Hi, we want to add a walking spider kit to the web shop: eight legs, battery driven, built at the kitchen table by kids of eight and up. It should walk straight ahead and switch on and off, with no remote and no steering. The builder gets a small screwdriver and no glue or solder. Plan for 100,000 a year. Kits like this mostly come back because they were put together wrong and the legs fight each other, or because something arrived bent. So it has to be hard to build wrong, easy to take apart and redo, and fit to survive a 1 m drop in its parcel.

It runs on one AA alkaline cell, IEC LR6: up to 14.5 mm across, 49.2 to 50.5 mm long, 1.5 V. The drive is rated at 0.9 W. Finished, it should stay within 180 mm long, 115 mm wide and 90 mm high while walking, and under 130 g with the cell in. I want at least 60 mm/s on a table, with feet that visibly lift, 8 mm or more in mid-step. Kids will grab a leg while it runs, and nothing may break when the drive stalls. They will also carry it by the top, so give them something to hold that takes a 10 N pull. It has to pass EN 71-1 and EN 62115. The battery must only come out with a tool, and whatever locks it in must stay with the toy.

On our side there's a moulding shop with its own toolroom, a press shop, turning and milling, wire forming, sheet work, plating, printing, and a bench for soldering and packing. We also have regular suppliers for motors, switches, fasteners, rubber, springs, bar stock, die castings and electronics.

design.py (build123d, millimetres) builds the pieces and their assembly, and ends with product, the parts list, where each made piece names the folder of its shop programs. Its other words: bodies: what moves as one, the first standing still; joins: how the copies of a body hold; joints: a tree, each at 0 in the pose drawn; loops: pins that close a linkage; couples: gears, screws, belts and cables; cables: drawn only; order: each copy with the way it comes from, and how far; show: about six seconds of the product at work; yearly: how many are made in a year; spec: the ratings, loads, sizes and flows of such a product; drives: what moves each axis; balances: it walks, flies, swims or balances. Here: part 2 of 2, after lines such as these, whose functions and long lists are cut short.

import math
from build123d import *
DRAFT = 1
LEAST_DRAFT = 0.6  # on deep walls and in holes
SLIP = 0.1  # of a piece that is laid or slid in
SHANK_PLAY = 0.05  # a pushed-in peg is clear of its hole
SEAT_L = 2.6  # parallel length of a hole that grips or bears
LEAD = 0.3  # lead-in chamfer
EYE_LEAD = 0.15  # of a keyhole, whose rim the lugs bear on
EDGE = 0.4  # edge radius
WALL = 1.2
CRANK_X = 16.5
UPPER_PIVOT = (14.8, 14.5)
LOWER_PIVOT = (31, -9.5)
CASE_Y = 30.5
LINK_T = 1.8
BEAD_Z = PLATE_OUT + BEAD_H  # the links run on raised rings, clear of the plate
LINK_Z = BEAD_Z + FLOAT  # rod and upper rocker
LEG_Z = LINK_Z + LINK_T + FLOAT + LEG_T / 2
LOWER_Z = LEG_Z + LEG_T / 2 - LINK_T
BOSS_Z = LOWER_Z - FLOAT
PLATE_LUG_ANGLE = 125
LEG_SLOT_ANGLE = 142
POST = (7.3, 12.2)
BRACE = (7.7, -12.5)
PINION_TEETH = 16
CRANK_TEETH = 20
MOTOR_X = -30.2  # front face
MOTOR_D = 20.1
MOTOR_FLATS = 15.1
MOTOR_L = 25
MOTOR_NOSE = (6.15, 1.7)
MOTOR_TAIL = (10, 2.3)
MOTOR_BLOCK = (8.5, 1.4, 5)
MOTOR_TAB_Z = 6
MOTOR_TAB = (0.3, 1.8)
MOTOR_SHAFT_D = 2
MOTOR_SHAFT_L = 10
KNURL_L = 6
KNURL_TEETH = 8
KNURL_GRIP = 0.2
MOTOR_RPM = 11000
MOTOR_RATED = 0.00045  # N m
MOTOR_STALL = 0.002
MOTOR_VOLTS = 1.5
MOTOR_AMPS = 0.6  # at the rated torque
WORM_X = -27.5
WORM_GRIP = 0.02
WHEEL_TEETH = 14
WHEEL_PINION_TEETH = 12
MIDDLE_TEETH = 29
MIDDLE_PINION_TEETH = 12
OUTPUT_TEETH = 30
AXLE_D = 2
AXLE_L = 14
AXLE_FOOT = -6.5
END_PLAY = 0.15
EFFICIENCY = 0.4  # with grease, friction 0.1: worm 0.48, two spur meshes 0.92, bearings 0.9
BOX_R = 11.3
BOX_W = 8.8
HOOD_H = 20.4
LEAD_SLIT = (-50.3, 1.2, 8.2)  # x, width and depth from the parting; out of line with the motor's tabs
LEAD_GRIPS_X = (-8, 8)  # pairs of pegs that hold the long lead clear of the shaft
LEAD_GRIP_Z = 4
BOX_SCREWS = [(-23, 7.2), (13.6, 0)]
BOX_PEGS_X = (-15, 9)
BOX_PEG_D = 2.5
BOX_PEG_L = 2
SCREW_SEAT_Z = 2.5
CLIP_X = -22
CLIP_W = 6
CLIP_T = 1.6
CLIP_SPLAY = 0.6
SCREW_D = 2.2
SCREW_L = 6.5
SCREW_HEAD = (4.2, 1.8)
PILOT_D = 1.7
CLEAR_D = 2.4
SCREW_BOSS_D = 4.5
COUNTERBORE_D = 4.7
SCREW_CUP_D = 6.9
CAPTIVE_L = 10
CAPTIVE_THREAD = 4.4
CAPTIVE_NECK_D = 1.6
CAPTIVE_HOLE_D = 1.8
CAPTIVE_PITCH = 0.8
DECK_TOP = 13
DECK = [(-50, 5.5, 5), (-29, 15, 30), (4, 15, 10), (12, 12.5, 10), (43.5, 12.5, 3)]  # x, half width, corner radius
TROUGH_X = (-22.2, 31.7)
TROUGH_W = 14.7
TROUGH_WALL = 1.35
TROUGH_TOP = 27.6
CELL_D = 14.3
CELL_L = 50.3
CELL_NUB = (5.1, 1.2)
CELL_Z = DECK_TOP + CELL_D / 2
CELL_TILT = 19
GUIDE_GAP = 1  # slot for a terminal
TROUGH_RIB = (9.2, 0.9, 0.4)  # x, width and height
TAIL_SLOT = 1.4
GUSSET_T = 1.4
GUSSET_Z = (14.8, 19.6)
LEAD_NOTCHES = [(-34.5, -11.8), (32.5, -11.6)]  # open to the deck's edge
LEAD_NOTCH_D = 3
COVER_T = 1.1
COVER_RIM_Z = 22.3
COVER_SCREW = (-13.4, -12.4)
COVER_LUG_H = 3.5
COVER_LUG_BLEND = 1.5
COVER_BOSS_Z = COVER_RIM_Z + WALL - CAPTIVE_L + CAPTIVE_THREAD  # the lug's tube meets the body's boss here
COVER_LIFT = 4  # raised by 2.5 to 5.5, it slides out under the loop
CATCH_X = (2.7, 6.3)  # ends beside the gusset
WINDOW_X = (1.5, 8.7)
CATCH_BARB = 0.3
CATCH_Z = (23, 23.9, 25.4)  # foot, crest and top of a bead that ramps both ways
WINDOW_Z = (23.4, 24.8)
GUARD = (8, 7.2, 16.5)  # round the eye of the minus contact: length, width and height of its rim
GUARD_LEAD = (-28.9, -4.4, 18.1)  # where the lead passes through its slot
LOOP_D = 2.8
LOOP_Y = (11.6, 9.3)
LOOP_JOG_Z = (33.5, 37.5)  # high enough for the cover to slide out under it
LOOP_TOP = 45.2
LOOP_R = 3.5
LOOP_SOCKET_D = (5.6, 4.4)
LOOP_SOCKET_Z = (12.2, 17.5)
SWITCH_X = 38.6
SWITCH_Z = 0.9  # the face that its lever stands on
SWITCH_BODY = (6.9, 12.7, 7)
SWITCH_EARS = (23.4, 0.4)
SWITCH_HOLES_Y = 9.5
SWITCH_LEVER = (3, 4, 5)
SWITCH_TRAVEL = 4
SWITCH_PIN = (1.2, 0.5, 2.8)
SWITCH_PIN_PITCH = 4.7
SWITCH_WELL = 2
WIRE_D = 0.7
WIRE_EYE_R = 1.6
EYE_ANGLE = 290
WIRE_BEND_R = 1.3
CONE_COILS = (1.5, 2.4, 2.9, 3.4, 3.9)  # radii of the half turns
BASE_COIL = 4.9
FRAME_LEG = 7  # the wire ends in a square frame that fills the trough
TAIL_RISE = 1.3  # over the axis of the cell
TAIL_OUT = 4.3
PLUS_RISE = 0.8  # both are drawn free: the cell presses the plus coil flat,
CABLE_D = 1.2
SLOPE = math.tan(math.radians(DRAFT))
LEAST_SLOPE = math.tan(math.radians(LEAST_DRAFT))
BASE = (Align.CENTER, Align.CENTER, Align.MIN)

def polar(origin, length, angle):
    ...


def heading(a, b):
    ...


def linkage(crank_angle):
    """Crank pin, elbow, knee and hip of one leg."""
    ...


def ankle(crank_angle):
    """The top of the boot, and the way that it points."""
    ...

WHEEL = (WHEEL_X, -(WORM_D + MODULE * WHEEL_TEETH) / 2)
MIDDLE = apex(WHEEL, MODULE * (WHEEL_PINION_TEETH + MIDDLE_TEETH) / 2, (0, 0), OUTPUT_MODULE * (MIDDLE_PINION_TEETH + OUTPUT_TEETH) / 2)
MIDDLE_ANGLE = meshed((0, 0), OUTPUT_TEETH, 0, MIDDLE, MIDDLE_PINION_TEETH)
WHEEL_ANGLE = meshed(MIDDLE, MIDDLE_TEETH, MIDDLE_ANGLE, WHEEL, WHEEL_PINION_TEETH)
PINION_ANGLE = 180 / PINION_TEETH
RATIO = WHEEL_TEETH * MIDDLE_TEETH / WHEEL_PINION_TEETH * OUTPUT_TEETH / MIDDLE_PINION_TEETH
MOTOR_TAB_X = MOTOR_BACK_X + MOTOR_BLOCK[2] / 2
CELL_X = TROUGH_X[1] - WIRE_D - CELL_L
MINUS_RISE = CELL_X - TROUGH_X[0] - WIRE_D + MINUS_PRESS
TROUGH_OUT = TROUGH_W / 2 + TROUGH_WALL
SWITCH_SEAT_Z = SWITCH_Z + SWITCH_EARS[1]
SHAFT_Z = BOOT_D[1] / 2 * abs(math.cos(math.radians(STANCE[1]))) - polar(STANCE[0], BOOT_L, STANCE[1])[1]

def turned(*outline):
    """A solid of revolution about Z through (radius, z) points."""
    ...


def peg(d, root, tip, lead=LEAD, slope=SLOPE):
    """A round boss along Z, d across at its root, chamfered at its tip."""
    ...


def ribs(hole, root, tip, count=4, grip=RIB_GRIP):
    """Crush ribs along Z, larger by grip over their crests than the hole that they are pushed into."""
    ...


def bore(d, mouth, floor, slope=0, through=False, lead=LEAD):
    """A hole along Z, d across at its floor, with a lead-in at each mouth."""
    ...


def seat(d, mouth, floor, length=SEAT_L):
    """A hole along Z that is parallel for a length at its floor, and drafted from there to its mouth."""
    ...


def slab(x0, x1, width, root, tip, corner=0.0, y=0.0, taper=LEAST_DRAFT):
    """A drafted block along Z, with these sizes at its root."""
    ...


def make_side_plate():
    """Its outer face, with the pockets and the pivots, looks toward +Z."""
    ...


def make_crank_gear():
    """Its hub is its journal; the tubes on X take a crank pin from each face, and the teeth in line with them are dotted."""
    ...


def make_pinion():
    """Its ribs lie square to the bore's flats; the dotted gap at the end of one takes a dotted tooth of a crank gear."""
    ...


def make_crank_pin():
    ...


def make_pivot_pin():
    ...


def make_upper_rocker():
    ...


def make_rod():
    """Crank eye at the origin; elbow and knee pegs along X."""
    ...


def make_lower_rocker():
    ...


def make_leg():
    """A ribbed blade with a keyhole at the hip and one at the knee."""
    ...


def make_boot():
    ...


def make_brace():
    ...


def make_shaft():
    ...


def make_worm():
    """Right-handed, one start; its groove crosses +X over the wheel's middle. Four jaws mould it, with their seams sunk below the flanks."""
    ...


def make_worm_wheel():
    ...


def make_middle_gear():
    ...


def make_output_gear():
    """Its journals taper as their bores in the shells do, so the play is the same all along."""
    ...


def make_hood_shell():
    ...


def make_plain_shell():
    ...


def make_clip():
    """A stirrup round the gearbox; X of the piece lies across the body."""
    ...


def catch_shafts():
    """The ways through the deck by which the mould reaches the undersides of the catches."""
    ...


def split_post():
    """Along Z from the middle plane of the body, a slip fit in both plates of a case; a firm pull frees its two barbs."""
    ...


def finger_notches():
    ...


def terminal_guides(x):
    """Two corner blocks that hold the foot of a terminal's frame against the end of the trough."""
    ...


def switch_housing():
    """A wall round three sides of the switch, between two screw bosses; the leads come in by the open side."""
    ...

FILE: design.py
def make_body():
    """The deck, with the cell's trough on top and two posts to each side."""
    x0, x1 = TROUGH_X
    shoulder, root, clip_slot = CASE_Y - BOSS_Z, TROUGH_OUT - 0.5, CLIP_SPLAY + CLIP_T + SLIP
    with BuildPart() as body:
        with BuildSketch(Plane.XY.offset(BOX_R)) as deck:
            Polygon(*[(x, -y) for x, y, r in DECK], *[(x, y) for x, y, r in reversed(DECK)], align=None)
            for x, y, r in DECK:
                fillet([v for v in deck.vertices() if math.dist((v.X, abs(v.Y)), (x, y)) < 0.01], r)
        extrude(amount=DECK_TOP - BOX_R)
        fillet(body.edges().filter_by(Plane.XY), EDGE)
        add(slab(x0 - TROUGH_WALL, x1 + TROUGH_WALL, 2 * TROUGH_OUT, DECK_TOP, TROUGH_TOP, 0.6))
        for side in (1, -1):
            for x in (POST[0], -POST[0]):  # posts for the side cases, on gussets
                with Locations(Plane((x, 0, POST[1]), x_dir=(1, 0, 0), z_dir=(0, side, 0))):
                    add(split_post())
                with BuildPart():
                    with BuildSketch(Plane.YZ):
                        Polygon(*[(side * y, z) for y, z in ((root, POST[1]), (shoulder, POST[1]), (shoulder, GUSSET_Z[0]), (TROUGH_OUT + 0.5, GUSSET_Z[1]), (root, GUSSET_Z[1]))][::side], align=None)
                    extrude(amount=CRANK_X, both=True)
                    add(slab(x - GUSSET_T / 2, x + GUSSET_T / 2, 2 * CASE_Y, POST[1], TROUGH_TOP), mode=Mode.INTERSECT)
            add(slab(-2, 2, 2.4, DECK_TOP, LOOP_SOCKET_Z[1] - 0.5, y=side * (TROUGH_OUT + 0.8)))  # web from the trough to a socket of the loop
            with Locations((0, side * LOOP_Y[0])):
                add(turned((LOOP_SOCKET_D[0] / 2, DECK_TOP), (LOOP_SOCKET_D[1] / 2, LOOP_SOCKET_Z[1])))
                add(seat(LOOP_D + SHANK_PLAY, LOOP_SOCKET_Z[1], LOOP_SOCKET_Z[0]), mode=Mode.SUBTRACT)
            add(slab(TROUGH_RIB[0] - TROUGH_RIB[1] / 2, TROUGH_RIB[0] + TROUGH_RIB[1] / 2, 2 * TROUGH_RIB[2], DECK_TOP, COVER_RIM_Z - SLIP, y=side * TROUGH_OUT))
        with Locations((SWITCH_X, 0)):
            add(switch_housing())
            with Locations((0, SWITCH_HOLES_Y), (0, -SWITCH_HOLES_Y)):
                add(bore(PILOT_D - SLIP, SWITCH_SEAT_Z, DECK_TOP, LEAST_SLOPE), mode=Mode.SUBTRACT)
        add(slab(x0, x1, TROUGH_W, DECK_TOP, TROUGH_TOP + 1, taper=-LEAST_DRAFT), mode=Mode.SUBTRACT)
        add(finger_notches(), mode=Mode.SUBTRACT)
        add([terminal_guides(x) for x in (x0 + GUIDE_GAP + WALL / 2, x1 - GUIDE_GAP - WALL / 2)])
        for x, end in ((x0 - TROUGH_WALL / 2, -1), (x1 + TROUGH_WALL / 2, 1)):  # slots for the tails of the terminals
            add(slab(x - 1, x + 1, TAIL_SLOT, CELL_Z + TAIL_RISE - WIRE_D, TROUGH_TOP + 1, y=end * WIRE_BEND_R, taper=-DRAFT), mode=Mode.SUBTRACT)
        add(slab(COVER_SCREW[0] - 0.6, COVER_SCREW[0] + 0.6, 2.6, DECK_TOP, COVER_BOSS_Z - 1, y=-TROUGH_OUT - 0.8))  # web to the boss of the cover's screw
        with Locations(COVER_SCREW):
            add(peg(SCREW_BOSS_D, DECK_TOP - 0.5, COVER_BOSS_Z, lead=0.1))
            add(bore(PILOT_D, COVER_BOSS_Z, DECK_TOP - 0.3, LEAST_SLOPE), mode=Mode.SUBTRACT)
        with Locations(*[(x, 0) for x in BOX_PEGS_X]):
            add(peg(BOX_PEG_D, BOX_R, BOX_R - BOX_PEG_L))
        with BuildSketch(Plane.XY.offset(BOX_R)):  # ways for the clip and the leads
            with Locations(*[(CLIP_X, side * (BOX_W + clip_slot / 2)) for side in (1, -1)]):
                Rectangle(CLIP_W + 2 * END_PLAY, clip_slot)
            with Locations(*LEAD_NOTCHES):
                Circle(LEAD_NOTCH_D / 2)
                Rectangle(LEAD_NOTCH_D, LEAD_NOTCH_D, align=(Align.CENTER, Align.MAX))
        extrude(amount=DECK_TOP - BOX_R, mode=Mode.SUBTRACT)
        add(catch_shafts(), mode=Mode.SUBTRACT)
        for side in (1, -1):  # catches for the cover
            with BuildSketch(Plane.YZ.offset(CATCH_X[0])):
                Polygon(*[(side * (TROUGH_OUT + out), z) for out, z in zip((-LEAD, CATCH_BARB, -LEAD), CATCH_Z)], align=None)
            extrude(amount=CATCH_X[1] - CATCH_X[0], dir=(1, 0, 0))
    return body.part


def cover_block(wall):
    """The cover's outside, or with no wall the room under it, which is open toward +X."""
    fit = TROUGH_WALL + SLIP - (COVER_RIM_Z - DECK_TOP) * LEAST_SLOPE + wall
    return slab(TROUGH_X[0] - fit, TROUGH_X[1] + fit + (0 if wall else 2 * COVER_T), TROUGH_W + 2 * fit, COVER_RIM_Z, TROUGH_TOP + wall, EDGE + wall / 2)


def catch_window(side, reach=3):
    with BuildPart() as window:
        with Locations((sum(WINDOW_X) / 2, side * (TROUGH_W + reach) / 2, WINDOW_Z[0])):
            Box(WINDOW_X[1] - WINDOW_X[0], reach, WINDOW_Z[1] - WINDOW_Z[0], align=BASE)
    return window.part


def make_cover():
    """The skirt is left off at the plus end, so that the cover slides out over the cell."""
    x, y = COVER_SCREW
    with BuildPart() as cover:
        add(cover_block(COVER_T))
        fillet(cover.edges().group_by(Axis.Z)[-1], 0.5)
        with BuildPart():  # the screw's lug, blended into the skirt
            with BuildSketch(Plane.XY.offset(COVER_RIM_Z)) as plan:
                with Locations(COVER_SCREW):
                    Circle(SCREW_CUP_D / 2)
                with Locations((x, -TROUGH_OUT - SLIP)):
                    Rectangle(2 * SCREW_CUP_D, 2 * (COVER_T - 2 * SLIP))
                fillet([v for v in plan.vertices() if abs(math.dist((v.X, v.Y), COVER_SCREW) - SCREW_CUP_D / 2) < 0.01 and v.Y > y + 1], COVER_LUG_BLEND)
            extrude(amount=COVER_LUG_H, taper=DRAFT)
        with Locations(COVER_SCREW):
            add(peg(SCREW_BOSS_D + SLIP, COVER_RIM_Z, COVER_BOSS_Z, lead=0.1, slope=LEAST_SLOPE))
            add(bore(COUNTERBORE_D - 0.2, COVER_RIM_Z + COVER_LUG_H, COVER_RIM_Z + WALL, SLOPE), mode=Mode.SUBTRACT)
            add(bore(CLEAR_D, COVER_BOSS_Z, COVER_RIM_Z, LEAST_SLOPE, lead=EYE_LEAD), mode=Mode.SUBTRACT)
            add(bore(CAPTIVE_HOLE_D, COVER_RIM_Z + WALL, COVER_RIM_Z, lead=0.2), mode=Mode.SUBTRACT)
        (length, width, rim), (lead_x, lead_y, lead_z) = GUARD, GUARD_LEAD
        near = TROUGH_X[0] - TROUGH_WALL - SLIP
        add(slab(near - length, near, width, rim, COVER_RIM_Z + COVER_T, EDGE, y=-WIRE_BEND_R))  # guard, open below and toward the trough
        add(slab(near - length + COVER_T, near + 1, width - 2 * COVER_T, rim, COVER_RIM_Z, y=-WIRE_BEND_R), mode=Mode.SUBTRACT)
        add(slab(lead_x - CABLE_D, lead_x + CABLE_D, 2 * CABLE_D, rim, lead_z + CABLE_D, y=lead_y), mode=Mode.SUBTRACT)
        add(cover_block(0), mode=Mode.SUBTRACT)
        add([catch_window(side) for side in (1, -1)], mode=Mode.SUBTRACT)
    return cover.part


def make_loop():
    """X of the piece lies across the body, Y upward."""
    top = LOOP_TOP - LOOP_D / 2
    right = [(LOOP_Y[0], LOOP_SOCKET_Z[0]), (LOOP_Y[0], LOOP_JOG_Z[0]), (LOOP_Y[1], LOOP_JOG_Z[1]), (LOOP_Y[1], top)]
    with BuildPart() as loop:
        with BuildLine() as path:
            FilletPolyline(*right, *[(-x, y) for x, y in reversed(right)], radius=LOOP_R)
        with BuildSketch(Plane(right[0], x_dir=(1, 0, 0), z_dir=(0, 1, 0))):
            Circle(LOOP_D / 2)
        sweep(path=path.wire())
        chamfer([edge for face in loop.faces().filter_by(Plane.XZ) for edge in face.edges()], LEAD)
        with Locations(*[Plane((side * LOOP_Y[0], 0, 0), x_dir=(1, 0, 0), z_dir=(0, 1, 0)) for side in (1, -1)]):
            add(ribs(LOOP_D + SHANK_PLAY, LOOP_SOCKET_Z[0] + SEAT_L, LOOP_SOCKET_Z[0]))
    return loop.part


def terminal_moves(rise):
    """An eye for the lead, a tail along +Z, half turns that widen and fall back by rise, and a frame that stands in the trough."""
    tilt = math.degrees(math.asin(rise / (2 * sum(CONE_COILS))))
    tilts = [tilt] * len(CONE_COILS) + [0]
    moves = [("BEND", EYE_ANGLE - 180, WIRE_EYE_R), ("BEND", 180, WIRE_EYE_R), ("FEED", TAIL_OUT + rise - WIRE_BEND_R), ("TURN", 90), ("BEND", 90, WIRE_BEND_R), ("TURN", tilt - 90)]
    height = TAIL_RISE
    for k, (r, slant) in enumerate(zip(CONE_COILS + (BASE_COIL,), tilts)):
        moves += [("TURN", tilts[k - 1] + slant)] * bool(k) + [("BEND", 180, r)]
        height -= (-1) ** k * 2 * r * math.cos(math.radians(slant))
    half, corner = (TROUGH_W - WIRE_D - END_PLAY) / 2, ("BEND", 90, WIRE_BEND_R)
    drop = height - half + (CELL_D - WIRE_D) / 2 - WIRE_BEND_R
    return moves + [("BEND", 90, half), ("FEED", drop), corner, ("FEED", 2 * (half - WIRE_BEND_R)), corner, ("FEED", FRAME_LEG)]


def terminal_start():
    """Where the wire begins, its heading and the side of its first bend; the base coils lie on z = 0, about the origin."""
    eye = Vector(-WIRE_BEND_R, TAIL_RISE - WIRE_EYE_R, -TAIL_OUT)
    way, toward = [Vector(v).rotate(Axis.X, -EYE_ANGLE) for v in ((0, 0, 1), (0, -1, 0))]
    return eye - toward * WIRE_EYE_R, way, toward


def terminal(rise):
    point, way, toward = terminal_start()
    section = Plane(point, z_dir=way)
    with BuildPart() as wire:
        with BuildLine() as path:
            for kind, amount, *radius in terminal_moves(rise):
                if kind == "FEED":
                    Line(point, point := point + way * amount)
                elif kind == "TURN":
                    toward = toward.rotate(Axis((0, 0, 0), way), amount)
                else:
                    centre, normal = point + toward * radius[0], Axis((0, 0, 0), way.cross(toward))
                    middle, way, toward = toward.rotate(normal, amount / 2), way.rotate(normal, amount), toward.rotate(normal, amount)
                    ThreePointArc(point, centre - middle * radius[0], point := centre - toward * radius[0])
        with BuildSketch(section):
            Circle(WIRE_D / 2)
        sweep(path=path.wire())
    return wire.part


def make_minus_spring():
    return terminal(MINUS_RISE)


def make_plus_terminal():
    return terminal(PLUS_RISE)


def make_motor():
    """Front face on z = 0, shaft along +Z, terminals on the -Y flat."""
    with BuildPart() as motor:
        with BuildSketch():
            Circle(MOTOR_D / 2)
            Rectangle(MOTOR_D, MOTOR_FLATS, mode=Mode.INTERSECT)
        extrude(amount=-MOTOR_L)
        fillet(motor.edges().group_by(Axis.Z)[-1], 0.8)
        add(peg(MOTOR_NOSE[0], 0, MOTOR_NOSE[1], slope=0))
        add(peg(MOTOR_TAIL[0], -MOTOR_L, -MOTOR_L - MOTOR_TAIL[1], slope=0))
        with Locations((0, -MOTOR_FLATS / 2, MOTOR_BLOCK[2] / 2 - MOTOR_L)):
            Box(*MOTOR_BLOCK, align=(Align.CENTER, Align.MAX, Align.CENTER))
            with Locations((0, MOTOR_TAB[0] / 2 - MOTOR_BLOCK[1])):
                Box(2 * MOTOR_TAB_Z, *MOTOR_TAB)
        Cylinder(MOTOR_SHAFT_D / 2 + 0.02, MOTOR_L, mode=Mode.SUBTRACT)
    return motor.part


def make_motor_shaft():
    with BuildPart() as shaft:
        add(peg(MOTOR_SHAFT_D, 0.1 - MOTOR_L / 2, MOTOR_SHAFT_L, lead=0.2, slope=0))
        add(ribs(MOTOR_SHAFT_D - WORM_GRIP, MOTOR_SHAFT_L - KNURL_L, MOTOR_SHAFT_L, KNURL_TEETH, KNURL_GRIP))
    return shaft.part


def make_switch():
    """Its ears lie just under z = 0; the lever points to +Z and slides along Y."""
    below = (Align.CENTER, Align.CENTER, Align.MAX)
    with BuildPart() as switch:
        Box(*SWITCH_BODY, align=below)
        with BuildSketch():
            RectangleRounded(SWITCH_BODY[0], SWITCH_EARS[0], 1.5)
            with Locations((0, SWITCH_HOLES_Y), (0, -SWITCH_HOLES_Y)):
                Circle(CLEAR_D / 2, mode=Mode.SUBTRACT)
        extrude(amount=-SWITCH_EARS[1])
        Box(SWITCH_LEVER[0] + SLIP, SWITCH_LEVER[1] + SWITCH_TRAVEL + SLIP, SWITCH_WELL + SLIP / 2, align=below, mode=Mode.SUBTRACT)
        with Locations(*[(0, k * SWITCH_PIN_PITCH, -SWITCH_BODY[2]) for k in (-1, 0, 1)]):
            Box(*SWITCH_PIN, align=below)
    return switch.part


def make_switch_lever():
    with BuildPart() as lever:
        with Locations((0, 0, -SWITCH_WELL)):
            Box(*SWITCH_LEVER[:2], SWITCH_LEVER[2] + SWITCH_WELL, align=BASE)
        chamfer(lever.edges().group_by(Axis.Z)[-1], LEAD)
    return lever.part


def make_cell():
    r, shoulder = CELL_D / 2, CELL_L - CELL_NUB[1]
    return turned((r - EDGE, 0), (r, 0.5), (r, shoulder - 0.5), (r - EDGE, shoulder), (CELL_NUB[0] / 2, shoulder), (CELL_NUB[0] / 2, CELL_L))


def make_axle():
    return turned((AXLE_D / 2 - 0.2, 0), (AXLE_D / 2, 0.2), (AXLE_D / 2, AXLE_L - 0.2), (AXLE_D / 2 - 0.2, AXLE_L))


def pan_screw(*shank):
    """A cross-recessed pan head on a shank of (radius, z) points, tip first."""
    head_d, head_h = SCREW_HEAD
    with BuildPart() as screw:
        add(turned(*shank, (head_d / 2, 0), (head_d / 2, 1), (head_d / 3, head_h)))
        with BuildSketch(Plane.XY.offset(head_h)):
            Rectangle(2.2, 0.5)
            Rectangle(0.5, 2.2)
        extrude(amount=-1, mode=Mode.SUBTRACT)
    return screw.part


def make_screw():
    return pan_screw((0.2, -SCREW_L), (SCREW_D / 2, 1.8 - SCREW_L), (SCREW_D / 2, 0))


def make_cover_screw():
    r, neck, shoulder = SCREW_D / 2, CAPTIVE_NECK_D / 2, CAPTIVE_THREAD - CAPTIVE_L
    return pan_screw((neck - SLIP, -CAPTIVE_L), (r, EDGE - CAPTIVE_L), (r, shoulder), (neck, shoulder), (neck, 0))


def spot(x, y, z):
    """A point of the product, from its height over the shaft."""
    return [x, y, SHAFT_Z + z]


def upright(point, y, face=-1, angle=0.0, end=1):
    """Stands a flat piece in a plane along the body: its Z toward face, its X at that angle, mirrored for the far end."""
    x, z = polar((0, 0), 1, angle)
    return Plane(spot(end * point[0], y, point[1]), x_dir=(end * x, 0, z), z_dir=(0, face, 0)).location


class Limb:
    """One leg: on the case at side, on that face of it, at that end of the body."""

    def __init__(self, number, side, face, end):
        self.number, self.side, self.face, self.end = number, side, face, end
        self.crank = 1 + (side + 1) + (end + 1) // 2
        self.phase = 0 if face < 0 else 180
        self.pin, self.elbow, self.knee, self.hip = linkage(self.phase)
        self.ankle, self.foot_angle = ankle(self.phase)

    def y(self, layer):
        return self.side * CASE_Y + self.face * layer

    def at(self, point, layer):
        return spot(self.end * point[0], self.y(layer), point[1])

    def link(self, start, toward, layer, face=None):
        return upright(start, self.y(layer), face or self.face, heading(start, toward), self.end)

    def foot_way(self):
        x, z = polar((0, 0), 1, self.foot_angle)
        return [self.end * x, 0, z]

    def name(self, piece):
        return f"{piece}-{self.number}"


SIDES = (-1, 1)
FACES = [(side, face) for side in SIDES for face in SIDES]
CRANKS = [(side, end) for side in SIDES for end in SIDES]
LIMBS = [Limb(k + 1, *place) for k, place in enumerate((side, face, end) for side, face in FACES for end in SIDES)]
TAB_ANGLES = (20, 90, 0, 0, 0, 0, 20, 90)

if __name__ == "__main__":
    plate, crank_gear, pinion, crank_pin, pivot_pin = make_side_plate(), make_crank_gear(), make_pinion(), make_crank_pin(), make_pivot_pin()
    leg, rod, upper_rocker, lower_rocker, boot = make_leg(), make_rod(), make_upper_rocker(), make_lower_rocker(), make_boot()
    axle, screw = make_axle(), make_screw()
    level, gearbox = Pos(0, 0, SHAFT_Z), upright((0, 0), 0)

    def along(x, z=0.0, way=1, x_dir=(0, 0, -1)):
        return Plane(spot(x, 0, z), x_dir=x_dir, z_dir=(way, 0, 0)).location

    assembly = Compound(children=[
        level * make_body(),  # Body-1
        level * make_cover(),  # Cover-1
        along(0, x_dir=(0, 1, 0)) * make_loop(),  # Loop-1
        gearbox * make_hood_shell(),  # Hood shell-1
        gearbox * make_plain_shell(),  # Plain shell-1
        along(CLIP_X, x_dir=(0, 1, 0)) * make_clip(),  # Clip-1
        along(MOTOR_X) * make_motor(),  # Motor-1
        along(MOTOR_X) * make_motor_shaft(),  # Motor shaft-1
        along(WORM_X) * Rot(0, 0, WHEEL_TEETH * (WHEEL_ANGLE - 90)) * make_worm(),  # Worm-1
        upright(WHEEL, 0, angle=WHEEL_ANGLE) * make_worm_wheel(),  # Worm wheel-1
        upright(MIDDLE, 0, angle=MIDDLE_ANGLE) * make_middle_gear(),  # Middle gear-1
        gearbox * make_output_gear(),  # Output gear-1
        gearbox * make_shaft(),  # Shaft-1
        *[upright(centre, -AXLE_FOOT) * axle for centre in (WHEEL, MIDDLE)],  # Axle
        *[upright(centre, -SCREW_SEAT_Z) * screw for centre in BOX_SCREWS],  # Screw
        *[Location(spot(SWITCH_X, side * SWITCH_HOLES_Y, SWITCH_Z), (180, 0, 0)) * screw for side in SIDES],  # Screw
        Pos(spot(*COVER_SCREW, COVER_RIM_Z + WALL)) * make_cover_screw(),  # Cover screw-1
        Location(spot(SWITCH_X, 0, SWITCH_Z), (180, 0, 0)) * make_switch(),  # Switch-1
        Location(spot(SWITCH_X, SWITCH_TRAVEL / 2, SWITCH_Z), (180, 0, 0)) * make_switch_lever(),  # Switch lever-1
        along(CELL_X, CELL_Z) * make_cell(),  # Cell-1
        along(TROUGH_X[0] + WIRE_D / 2, CELL_Z, 1, (0, 1, 0)) * make_minus_spring(),  # Minus spring-1
        along(TROUGH_X[1] - WIRE_D / 2, CELL_Z, -1, (0, -1, 0)) * make_plus_terminal(),  # Plus terminal-1
        Pos(spot(0, 0, BRACE[1])) * make_brace(),  # Brace-1
        *[upright((0, 0), side * CASE_Y, face, end=-face) * plate for side, face in FACES],  # Side plate
        *[upright((0, 0), side * CASE_Y, angle=PINION_ANGLE) * pinion for side in SIDES],  # Pinion
        *[upright((end * CRANK_X, 0), side * CASE_Y) * crank_gear for side, end in CRANKS],  # Crank gear
        *[limb.link(UPPER_PIVOT, limb.hip, LINK_Z) * upper_rocker for limb in LIMBS],  # Upper rocker
        *[limb.link(limb.pin, limb.knee, LINK_Z) * rod for limb in LIMBS],  # Rod
        *[limb.link(LOWER_PIVOT, limb.elbow, LOWER_Z) * lower_rocker for limb in LIMBS],  # Lower rocker
        *[limb.link(limb.hip, limb.knee, LEG_Z, -limb.end) * leg for limb in LIMBS],  # Leg
        *[Plane(limb.at(limb.ankle, LEG_Z), x_dir=(0, 1, 0), z_dir=limb.foot_way()).location * boot for limb in LIMBS],  # Boot
        *[upright(limb.pin, limb.y(BEAD_Z), limb.face, end=limb.end) * crank_pin for limb in LIMBS],  # Crank pin
        *[upright(LOWER_PIVOT, limb.y(BOSS_Z), limb.face, tab, limb.end) * pivot_pin for limb, tab in zip(LIMBS, TAB_ANGLES)],  # Pivot pin
    ])

TEAL, ORANGE = "translucent #00a5a2 plastic", "translucent #ff8418 plastic"
AXIS, UP, DOWN = [0, -1, 0], [0, 0, 1], [0, 0, -1]
MOTOR_NAME = f"brushed DC motor, 130 frame, knurled shaft, {MOTOR_VOLTS} V {MOTOR_AMPS} A, {MOTOR_RPM} rpm"
SWITCH_NAME = "slide switch with mounting ears, SPDT 3 A 250 V, 12.7 x 6.9, 4 mm travel"


def made(name, material, finish, **more):
    return name, {"folder": name.lower().replace(" ", "_"), "material": material, "finish": finish, **more}


def hinge(name, on, at, axis=AXIS):
    return {"name": name, "type": "hinge", "on": on, "moves": name, "at": at, "axis": axis}


def put(copy, way, travel, **more):
    return {"put": [copy], "from": way, "travel": travel, **more}


def bayonet_step(limb, copy, pivot, angle, way):
    """On at the angle where lugs and keyhole line up, then turned back."""
    return put(copy, [0, way * limb.face, 0], 12, turn={"at": limb.at(pivot, LEG_Z), "axis": [0, -limb.end, 0], "angle": angle})


def cell_step():
    """Slid in under the loop at a slant, minus end first, then pressed down."""
    x, z = polar((0, 0), 1, CELL_TILT)
    return put("Cell-1", [x, 0, z], 60, turn={"at": spot(CELL_X, 0, CELL_Z), "axis": AXIS, "angle": CELL_TILT})


def limb_steps(limb):
    rod_angle, rocker_angle = heading(limb.pin, limb.knee), heading(UPPER_PIVOT, limb.hip)
    slot, out = heading(limb.hip, limb.knee) + LEG_SLOT_ANGLE, [0, limb.face, 0]
    return [
        {"group": limb.name("linkage"), "steps": [
            {"put": [limb.name("Rod")]},
            bayonet_step(limb, limb.name("Leg"), limb.knee, rod_angle - slot, 1),
            bayonet_step(limb, limb.name("Lower rocker"), limb.elbow, rod_angle - heading(LOWER_PIVOT, limb.elbow), 1),
            bayonet_step(limb, limb.name("Upper rocker"), limb.hip, slot - 180 - rocker_angle, -1)]},
        bayonet_step(limb, "@" + limb.name("linkage"), UPPER_PIVOT, PLATE_LUG_ANGLE - rocker_angle, 1),
        put(limb.name("Pivot pin"), out, 15),
        put(limb.name("Crank pin"), out, 15)]


def case_steps(side):
    k = (side + 1) // 2
    return [
        {"group": f"case-{k + 1}", "steps": [
            {"put": [f"Side plate-{2 * k + 2}"]},
            put(f"Pinion-{k + 1}", AXIS, 15),  # a rib toward each pointer
            put(f"Crank gear-{2 * k + 1}", AXIS, 15),  # one dotted tooth in the pinion's dotted gap, the other at the pointer
            put(f"Crank gear-{2 * k + 2}", AXIS, 15),
            put(f"Side plate-{2 * k + 1}", AXIS, 15),
            *[step for limb in LIMBS if limb.side == side for step in limb_steps(limb)]]},
        put(f"@case-{k + 1}", [0, side, 0], 35)]  # with the crank pins of its -Y face at the pointers, so both sides are in step


def lead(finish, *points):
    return {"d": CABLE_D, "finish": finish, "through": [["frame", spot(*point), way] for point, way in points]}


def plate_of(limb):
    return f"Side plate-{(limb.number + 1) // 2}"


EYE_Z = CELL_Z + TAIL_RISE - WIRE_EYE_R
EYE_OUT = TAIL_OUT + WIRE_EYE_R - WIRE_D / 2
TAB_Y = -MOTOR_FLATS / 2 - MOTOR_BLOCK[1] - CABLE_D / 4
PIN_X = SWITCH_X - SWITCH_PIN[0] / 2
PIN_Z = SWITCH_Z + SWITCH_BODY[2] + SWITCH_PIN[2] / 2
SLIT_Y = CABLE_D / 2 - LEAD_SLIT[2]
SLIT_Z = (HOOD_H - WALL) / 2

product = {
    "name": "Eight-legged walking spider robot kit",
    "yearly": 100000,
    "pieces": dict([  # the ABS is a clear grade, tinted, and the stainless wire is hard-drawn
        *[made(name, "ABS", TEAL) for name in ("Body", "Cover", "Loop", "Hood shell", "Plain shell", "Clip", "Brace", "Side plate", "Pinion", "Crank gear", "Crank pin", "Pivot pin")],
        *[made(name, "ABS", ORANGE) for name in ("Upper rocker", "Rod", "Lower rocker", "Leg")],
        made("Boot", "TPE", "black rubber"),
        *[made(name, "acetal (POM)", "#f06a1e plastic") for name in ("Worm", "Middle gear")],
        *[made(name, "PA6", "#f06a1e plastic") for name in ("Worm wheel", "Output gear")],
        made("Shaft", "cold-heading steel C10C", "nickel", set=True),
        made("Minus spring", "stainless steel 304", "nickel", flexible=True),
        made("Plus terminal", "stainless steel 304", "nickel", flexible=True),
        ("Motor", {"bought": MOTOR_NAME, "material": "steel", "finish": "zinc steel", "grams": 16.5}),
        ("Motor shaft", {"bought": MOTOR_NAME, "material": "steel", "finish": "steel", "grams": 0.5}),
        ("Switch", {"bought": SWITCH_NAME, "material": "steel", "finish": "zinc steel", "grams": 1.8}),
        ("Switch lever", {"bought": SWITCH_NAME, "material": "pom", "finish": "black plastic", "grams": 0.3}),
        ("Cell", {"bought": "CELL AA", "finish": "#9ac85a paint", "grams": 23}),
        ("Axle", {"bought": "ISO2338 2x14"}),
        ("Screw", {"bought": "TAPPING 2.2x6.5"}),
        ("Cover screw", {"bought": f"captive pan-head tapping screw ST{SCREW_D} x {CAPTIVE_L}, necked shank, cross recess", "material": "steel", "finish": "zinc steel", "grams": 0.4,
                         "threads": [{"male": True, "d": SCREW_D, "pitch": -CAPTIVE_PITCH, "from": [0, 0, CAPTIVE_THREAD - CAPTIVE_L], "to": [0, 0, -CAPTIVE_L]}]})]),
    "bodies": {
        "frame": ["Body-1"],
        "shaft": ["Shaft-1", "Output gear-1", "Pinion-1", "Pinion-2"],
        "middle gear": ["Middle gear-1"],
        "worm wheel": ["Worm wheel-1"],
        "rotor": ["Motor shaft-1", "Worm-1"],
        "switch": ["Switch lever-1"],
        **{f"crank-{k}": [f"Crank gear-{k}", *[limb.name("Crank pin") for limb in LIMBS if limb.crank == k]] for k in range(1, 5)},
        **{limb.name(link.lower()): [limb.name(link)] for limb in LIMBS for link in ("Rod", "Upper rocker", "Lower rocker")},
        **{limb.name("leg"): [limb.name("Leg"), limb.name("Boot")] for limb in LIMBS}},
    "joins": [
        ["Worm-1", "Motor shaft-1", "press"],  # on the knurl
        ["Output gear-1", "Shaft-1", "stake"],  # the square carries the torque, and the pinches hold it endwise
        *[[f"Axle-{k}", "Plain shell-1", "press"] for k in (1, 2)],
        ["Clip-1", "Body-1", "snap"],
        ["Cover-1", "Body-1", "snap"],
        ["Loop-1", "Body-1", "press"],
        *[[f"Side plate-{k}", f"Side plate-{k + 1}", "press"] for k in (1, 3)],
        *[[f"Side plate-{k}", "Body-1", "snap"] for k in (1, 4)],  # the posts' barbs spring through the inner plate too, and catch the outer one
        *[["Brace-1", f"Side plate-{k}", "snap"] for k in range(1, 5)],
        *[[limb.name("Crank pin"), f"Crank gear-{limb.crank}", "press"] for limb in LIMBS],
        *[[limb.name("Pivot pin"), plate_of(limb), "press"] for limb in LIMBS],
        *[[limb.name("Boot"), limb.name("Leg"), "press"] for limb in LIMBS]],  # stretched on
    "joints": [
        hinge("shaft", "frame", spot(0, 0, 0)),
        hinge("middle gear", "frame", spot(MIDDLE[0], 0, MIDDLE[1])),
        hinge("worm wheel", "frame", spot(WHEEL[0], 0, WHEEL[1])),
        hinge("rotor", "frame", spot(MOTOR_X, 0, 0), [1, 0, 0]),
        {"name": "switch", "type": "slide", "on": "frame", "moves": "switch", "at": spot(SWITCH_X, 0, SWITCH_Z), "axis": AXIS, "range": [0, SWITCH_TRAVEL]},
        *[hinge(f"crank-{k + 1}", "frame", spot(end * CRANK_X, side * CASE_Y, 0)) for k, (side, end) in enumerate(CRANKS)],
        *[hinge(limb.name("rod"), f"crank-{limb.crank}", limb.at(limb.pin, LINK_Z + LINK_T / 2)) for limb in LIMBS],
        *[hinge(limb.name("lower rocker"), "frame", limb.at(LOWER_PIVOT, LOWER_Z + LINK_T)) for limb in LIMBS],
        *[hinge(limb.name("upper rocker"), "frame", limb.at(UPPER_PIVOT, LINK_Z + LINK_T / 2)) for limb in LIMBS],
        *[hinge(limb.name("leg"), limb.name("upper rocker"), limb.at(limb.hip, LEG_Z)) for limb in LIMBS]],
    "loops": [
        *[{"between": [limb.name("rod"), limb.name("lower rocker")], "at": limb.at(limb.elbow, LOWER_Z + LINK_T / 2), "axis": AXIS} for limb in LIMBS],
        *[{"between": [limb.name("rod"), limb.name("leg")], "at": limb.at(limb.knee, LEG_Z), "axis": AXIS} for limb in LIMBS]],

    # The gearbox is listed from the shaft back to the rotor; the power flows the other way, and the worm holds the legs at rest
    "couples": [
        {"follows": "middle gear", "drive": "shaft", "ratio": -OUTPUT_TEETH / MIDDLE_PINION_TEETH, "between": ["Middle gear-1", "Output gear-1"]},
        {"follows": "worm wheel", "drive": "middle gear", "ratio": -MIDDLE_TEETH / WHEEL_PINION_TEETH, "between": ["Worm wheel-1", "Middle gear-1"]},
        {"follows": "rotor", "drive": "worm wheel", "ratio": WHEEL_TEETH, "between": ["Worm-1", "Worm wheel-1"]},
        *[{"follows": f"crank-{k}", "drive": "shaft", "ratio": -PINION_TEETH / CRANK_TEETH, "between": [f"Crank gear-{k}", f"Pinion-{(k + 1) // 2}"]} for k in range(1, 5)]],
    "drives": [{"joint": "shaft", "by": ["Motor-1", "Motor shaft-1"], "rated": MOTOR_RATED * RATIO * EFFICIENCY, "peak": MOTOR_STALL * RATIO * EFFICIENCY, "speed": 6 * MOTOR_RPM / RATIO}],  # speed with no load
    "balances": True,
    # One rail: an alkaline AA cell, 1.5 V. The motor takes 0.2 A idle, 0.3 to 0.5 A walking, 0.6 A at its rated torque and 2 A stalled on a full 1.5 V.
    # The 3 A switch carries and breaks all of these, and is the stop; there is no fuse, driver, brake or sensor.
    # The cell and its contacts, 0.35 ohm, hold a lasting stall to 1.4 A and 1.4 W in the motor, which warms its cradle by some 45 K.
    # Black lead: minus spring to the motor. Red leads: plus terminal to the switch, and the switch to the motor. All are 0.25 mm2, for 3 A.
    "cables": [
        lead("black plastic", ((TROUGH_X[0] - EYE_OUT, -WIRE_BEND_R, EYE_Z), [-0.2, -0.8, -0.5]), (GUARD_LEAD, [-0.4, -0.8, -0.45]), ((*LEAD_NOTCHES[0], POST[1]), [-0.5, -0.3, -0.8]), ((-40, -12.8, 10), [-1, 0.1, 0.1]),
             ((-46.5, -10, 13.6), [-1, 0.45, 0.1]), ((LEAD_SLIT[0], SLIT_Y, SLIT_Z), DOWN), ((MOTOR_TAB_X, TAB_Y, MOTOR_TAB_Z), [-1, -0.5, -0.2])),
        lead("red plastic", ((TROUGH_X[1] + EYE_OUT, WIRE_BEND_R, EYE_Z), UP), ((37.4, -3.2, 26.5), AXIS), ((35.8, -9, 20.5), [-0.35, -0.4, -1]), ((*LEAD_NOTCHES[1], POST[1]), [-0.4, 0, -1]),
             ((30.8, -6.5, 7.6), [0, 1, 0]), ((33.5, -1.2, 8.8), [1, 0.5, 0.25]), ((PIN_X, -CABLE_D / 2, PIN_Z), [1, 0, 0])),
        lead("red plastic", ((MOTOR_TAB_X, TAB_Y, -MOTOR_TAB_Z), [1, 0.5, -0.2]), ((LEAD_SLIT[0], SLIT_Y, -SLIT_Z), DOWN), ((-46.5, -8.2, -12.6), [1, -0.2, 0.1]), ((-37, -9.8, -8.5), [1, 0, 0.4]),
             ((CLIP_X, -11.2, -0.5), [1, 0, 0.5]), *[((x, -BOX_W - CABLE_D * 2 / 3, LEAD_GRIP_Z), [1, 0, 0]) for x in LEAD_GRIPS_X], ((18, -9.4, 5), [1, 0.2, 0.2]), ((28, -4.6, 9), [1, 0.15, 0.15]),
             ((PIN_X, CABLE_D / 2 - SWITCH_PIN_PITCH, PIN_Z), [1, 0, 0])),
    ],
    # The three leads are soldered to the motor and the switch on the bench, before either goes in; none is threaded through a hole.
    # The kit's builder twists the two free ends onto the terminals, black on the spring, so there are no plugs.
    "order": [
        {"group": "gearbox", "steps": [
            {"put": ["Plain shell-1"]},
            put("Axle-1", AXIS, 20),
            put("Axle-2", AXIS, 20),
            {"group": "output", "steps": [{"put": ["Output gear-1"]}, put("Shaft-1", AXIS, 50)]},
            put("@output", AXIS, 50),
            {"group": "motor", "steps": [{"put": ["Motor-1", "Motor shaft-1"]}, put("Worm-1", [1, 0, 0], 15)]},
            put("@motor", AXIS, 25),  # wired, with its leads standing where the hood's slits come down
            put("Worm wheel-1", AXIS, 20),
            put("Middle gear-1", AXIS, 20),  # then 0.2 g of silicone grease goes on the worm, teeth, axles and journals
            put("Hood shell-1", AXIS, 45),
            {"put": ["Screw-1", "Screw-2"], "from": AXIS, "travel": 20}]},
        {"put": ["Body-1"]},
        put("@gearbox", DOWN, 20),
        put("Clip-1", DOWN, 35),
        {"put": ["Switch-1", "Switch lever-1"], "from": DOWN, "travel": 20},  # on its lead; the free ends are laid into the deck's notches
        {"put": ["Screw-3", "Screw-4"], "from": DOWN, "travel": 20},
        put("Minus spring-1", UP, 20),
        put("Plus terminal-1", UP, 20),  # each with its lead twisted on
        put("Loop-1", UP, 25),
        cell_step(),
        {"put": ["Cover-1"], "path": [[0, 0, COVER_LIFT], [-60, 0, 0]]},  # open end first
        put("Cover screw-1", UP, 15),
        *case_steps(-1),
        *case_steps(1),
        put("Brace-1", DOWN, 10),
        *[put(limb.name("Boot"), limb.foot_way(), 12) for limb in LIMBS]],
    "show": [{"move": {"switch": SWITCH_TRAVEL}, "seconds": 0.4}, {"move": {"shaft": 1800}, "seconds": 5.2, "steady": True}, {"move": {"switch": 0}, "seconds": 0.4}],
    "spec": {"size": [160, 100, 80], "grams": 110, "volts": MOTOR_VOLTS, "watts": MOTOR_VOLTS * MOTOR_AMPS,  # the mass, with the cell, is an estimate
             "loads": [{"joint": "shaft", "newton_metres": MOTOR_STALL * RATIO * EFFICIENCY}, {"on": "Loop-1", "newtons": 10, "way": UP}]},
}
